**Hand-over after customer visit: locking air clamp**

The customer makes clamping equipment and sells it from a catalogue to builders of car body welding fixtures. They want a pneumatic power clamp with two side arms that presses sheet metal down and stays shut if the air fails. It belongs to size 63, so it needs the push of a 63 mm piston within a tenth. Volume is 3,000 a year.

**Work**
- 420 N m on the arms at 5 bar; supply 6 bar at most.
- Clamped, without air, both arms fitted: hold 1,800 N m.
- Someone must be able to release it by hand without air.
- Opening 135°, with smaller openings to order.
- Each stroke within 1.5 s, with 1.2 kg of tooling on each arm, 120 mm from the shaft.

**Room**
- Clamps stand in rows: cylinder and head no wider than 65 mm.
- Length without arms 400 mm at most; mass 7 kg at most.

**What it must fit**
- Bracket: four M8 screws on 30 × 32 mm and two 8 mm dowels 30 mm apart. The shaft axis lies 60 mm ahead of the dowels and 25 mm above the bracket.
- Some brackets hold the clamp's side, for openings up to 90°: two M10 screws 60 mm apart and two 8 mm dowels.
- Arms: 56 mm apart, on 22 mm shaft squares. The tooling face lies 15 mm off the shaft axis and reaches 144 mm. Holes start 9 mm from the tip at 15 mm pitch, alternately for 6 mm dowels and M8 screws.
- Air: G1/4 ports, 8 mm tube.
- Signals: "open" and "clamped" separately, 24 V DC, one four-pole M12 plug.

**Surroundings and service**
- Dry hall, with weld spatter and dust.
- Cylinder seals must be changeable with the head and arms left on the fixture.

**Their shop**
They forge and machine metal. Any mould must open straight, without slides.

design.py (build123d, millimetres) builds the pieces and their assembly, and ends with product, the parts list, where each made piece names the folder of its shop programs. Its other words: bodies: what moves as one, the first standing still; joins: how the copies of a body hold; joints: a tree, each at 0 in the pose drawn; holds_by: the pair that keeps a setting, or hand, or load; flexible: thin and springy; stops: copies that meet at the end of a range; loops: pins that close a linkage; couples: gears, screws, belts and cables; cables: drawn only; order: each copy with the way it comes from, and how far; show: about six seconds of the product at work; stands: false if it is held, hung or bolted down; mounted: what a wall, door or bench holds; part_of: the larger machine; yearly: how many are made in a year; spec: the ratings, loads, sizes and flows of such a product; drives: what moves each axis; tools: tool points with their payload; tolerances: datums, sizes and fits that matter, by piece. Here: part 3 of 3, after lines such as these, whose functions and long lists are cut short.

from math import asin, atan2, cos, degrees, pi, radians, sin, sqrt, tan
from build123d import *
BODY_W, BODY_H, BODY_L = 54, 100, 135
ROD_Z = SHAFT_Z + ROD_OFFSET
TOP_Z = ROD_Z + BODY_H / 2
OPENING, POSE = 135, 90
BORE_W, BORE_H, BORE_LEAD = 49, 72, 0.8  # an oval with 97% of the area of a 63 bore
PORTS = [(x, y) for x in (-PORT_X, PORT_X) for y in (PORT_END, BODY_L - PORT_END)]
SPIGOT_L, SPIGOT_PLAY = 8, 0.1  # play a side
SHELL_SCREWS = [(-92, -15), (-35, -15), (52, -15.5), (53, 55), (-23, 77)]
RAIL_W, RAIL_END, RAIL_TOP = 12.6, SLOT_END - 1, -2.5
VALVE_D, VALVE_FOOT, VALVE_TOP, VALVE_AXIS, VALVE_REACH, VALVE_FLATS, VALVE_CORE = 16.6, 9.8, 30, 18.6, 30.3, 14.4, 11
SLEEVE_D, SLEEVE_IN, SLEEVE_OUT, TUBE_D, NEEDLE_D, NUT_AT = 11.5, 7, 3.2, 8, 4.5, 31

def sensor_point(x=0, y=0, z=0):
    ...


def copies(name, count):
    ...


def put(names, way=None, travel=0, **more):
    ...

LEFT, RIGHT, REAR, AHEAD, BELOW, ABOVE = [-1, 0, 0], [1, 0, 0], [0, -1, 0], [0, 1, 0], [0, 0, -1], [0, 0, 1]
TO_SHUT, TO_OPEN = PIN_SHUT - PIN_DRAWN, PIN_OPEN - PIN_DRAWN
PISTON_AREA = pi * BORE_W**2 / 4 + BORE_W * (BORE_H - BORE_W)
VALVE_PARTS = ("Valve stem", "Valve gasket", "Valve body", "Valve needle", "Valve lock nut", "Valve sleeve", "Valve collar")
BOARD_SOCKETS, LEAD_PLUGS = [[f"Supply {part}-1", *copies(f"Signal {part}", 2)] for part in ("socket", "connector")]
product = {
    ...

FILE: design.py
    # Each roller is filled with greased needles round a loading plug, which the rod pin pushes out. Bushes, track and head are greased for life with lithium EP grease.
    # The piston goes in last and from the rear: its screw is tightened while the bore holds the piston and the link holds the rod, so both stand square.
    # The rod's stud and the piston, buffer, flag, track and switch screws go in with thread locker.
    "order": [
        put("Left shell-1"), put("Shaft seal-1", RIGHT, 30), put("Shaft bush-1", RIGHT, 30), put("Track-1", RIGHT, 30), put("Track screw-1", ABOVE, 20),
        put("Long track screw-1", ABOVE, 45), put(copies("Shell dowel", 2), RIGHT, 20),
        {"group": "rod", "steps": [put("Rod end-1"), put("Pivot bush-1", RIGHT, 25), put("Piston rod-1", REAR, 25)]},
        *[{"group": f"roller {k}", "steps": [put(f"Roller-{k}"), put(f"Needle set-{k}", RIGHT, 20)]} for k in (1, 2)],
        {"group": "toggle", "steps": [
            put("Link-1"), put("Link bush-1", RIGHT, 25), put("@rod", REAR, 45), put("Rod pin-1", RIGHT, 45), put("@roller 1", LEFT, 25), put("Roller cap-1", LEFT, 15),
            put("@roller 2", RIGHT, 25), put("Roller cap-2", RIGHT, 15), put("Crank shaft-1", BELOW, 45), put("Crank pin-1", RIGHT, 70)]},
        put("@toggle", RIGHT, 70),
        {"group": "stop", "steps": [put("Release plunger-1"), put("Plunger seal-1", AHEAD, 25), put("Closing stop-1", AHEAD, 45), put("Release button-1", AHEAD, 15)]},
        put("@stop", RIGHT, 80),
        {"group": "right half", "steps": [put("Right shell-1"), put("Shaft seal-2", LEFT, 30), put("Shaft bush-2", LEFT, 30)]},
        put("@right half", RIGHT, 70), put(copies("Shell screw", len(SHELL_SCREWS)), RIGHT, 45), put("Track screw-2", ABOVE, 20), put("Long track screw-2", ABOVE, 45),
        put("Flag-1", ABOVE, 45), put(copies("Flag screw", 2), ABOVE, 45),
        {"group": "cylinder", "steps": [put("Front end-1"), put("Rod seal-1", REAR, 15), put("Rod bush-1", AHEAD, 30), put("End seal-2", REAR, 15), put("Cylinder body-1", REAR, 20),
                                       put(copies("Front screw", 4), AHEAD, 45)]},
        put("@cylinder", REAR, 130), put(copies("Cross dowel", 2), LEFT, 60),
        {"group": "piston", "steps": [put("Piston-1"), put("Piston seal-1", AHEAD, 15), put("Guide band-1", in_place="wound")]},
        put("@piston", REAR, 65), put("Sealing washer-1", REAR, 50), put("Piston screw-1", REAR, 70),
        {"group": "rear end", "steps": [put("Rear plate-1"), put("End seal-1", AHEAD, 15), put("Buffer-1", AHEAD, 15), put("Buffer screw-1", AHEAD, 30), put("Bumper-1", AHEAD, 15)]},
        put("@rear end", REAR, 30), put(copies("Rear screw", 4), REAR, 30),
        {"group": "switch rail", "steps": [put("Carrier strip-1"), put(copies("Proximity switch", 2), BELOW, 10), put(copies("Switch screw", 4), ABOVE, 15),
                                          *[put(grommet, LEFT, 10) for grommet in copies("Grommet", 2)]]},
        {"group": "board", "steps": [put("Sensor board-1"), put(BOARD_SOCKETS, BELOW, 10), put(LEAD_PLUGS, BELOW, 10)]},
        {"group": "cartridge", "steps": [
            put("Sensor housing-1"), put("LED window-1", ABOVE, 10), put(["M12 plug-1", *copies("M12 contact", 4)], ABOVE, 25), put("Plug screw-1", BELOW, 25),
            put("@board", BELOW, 40), put("Board screw-1", BELOW, 45), put("Potting-1", in_place="poured"), put("Slot seal-1", BELOW, 25), put("@switch rail", BELOW, 15),
            put(copies("Strip screw", 2), BELOW, 20)]},
        put("@cartridge", [0, -cos(radians(25)), sin(radians(25))], 100, turn={"at": sensor_point(0, RAIL_END, RAIL_TOP), "axis": RIGHT, "angle": -21}),
        put("Cartridge screw-1", ABOVE, 40), put("Tail screw-1", ABOVE, 25), put("Type plate-1", ABOVE, 10), put(copies("Port plug", 2), ABOVE, 15),
        *[put([f"{name}-{k}" for name in VALVE_PARTS], ABOVE, 50) for k in (1, 2)],
        put("Side cap-1", LEFT, 15), put("Side cap-2", RIGHT, 15),
        put(copies("Arm", 2), REAR, 20), put(copies("Arm cap", 2), AHEAD, 20), put(copies("Arm screw", 4), AHEAD, 45),
    ],
    "show": [{"move": {"stroke": TO_OPEN}, "seconds": 0.8}, {"move": {"stroke": TO_SHUT}, "seconds": 1.8}, {"light": True, "seconds": 1},
             {"move": {"stroke": TO_OPEN}, "seconds": 1.6}, {"move": {"stroke": 0}, "seconds": 0.8}],
    "stands": False,
    "mounted": ["Left shell-1", "Right shell-1"],
    "part_of": "car body welding fixture",
    "spec": {
        "grams": 5777,
        "volts": 24,
        "mates": [["Cylinder body-1", "G1/4"], ["Left shell-1", "M8"], ["Right shell-1", "M8"]],
        # At 5 bar the 420 N m stand only over the last 4.3 mm before dead centre; mid swing has about 45 N m
        "work": [{"drive": "stroke", "by": "fluid", "out": "swing", "travel": OPENING, "newtons": 420000, "rated": round(0.5 * PISTON_AREA)}],
        # Locked, it holds 1800 N m: 60 kN in the link and 30 kN on each roller, five sixths of the needles' static rating.
        "loads": [{"in": "Cylinder body-1", "bar": 6}, {"joint": "swing", "newton_metres": 420}, {"joint": "swing", "newton_metres": 1800}],
        "flows": [{"of": "air", "bar": 6, "in": [x + VALVE_REACH + SLEEVE_OUT, y, TOP_Z + VALVE_AXIS], "out": [0, inside, ROD_Z + BORE_H / 3], "bore": 3}
                  for (x, y), inside in zip(PORTS, (SPIGOT_L + 4, BODY_L - SPIGOT_L - 4))],
    },
}
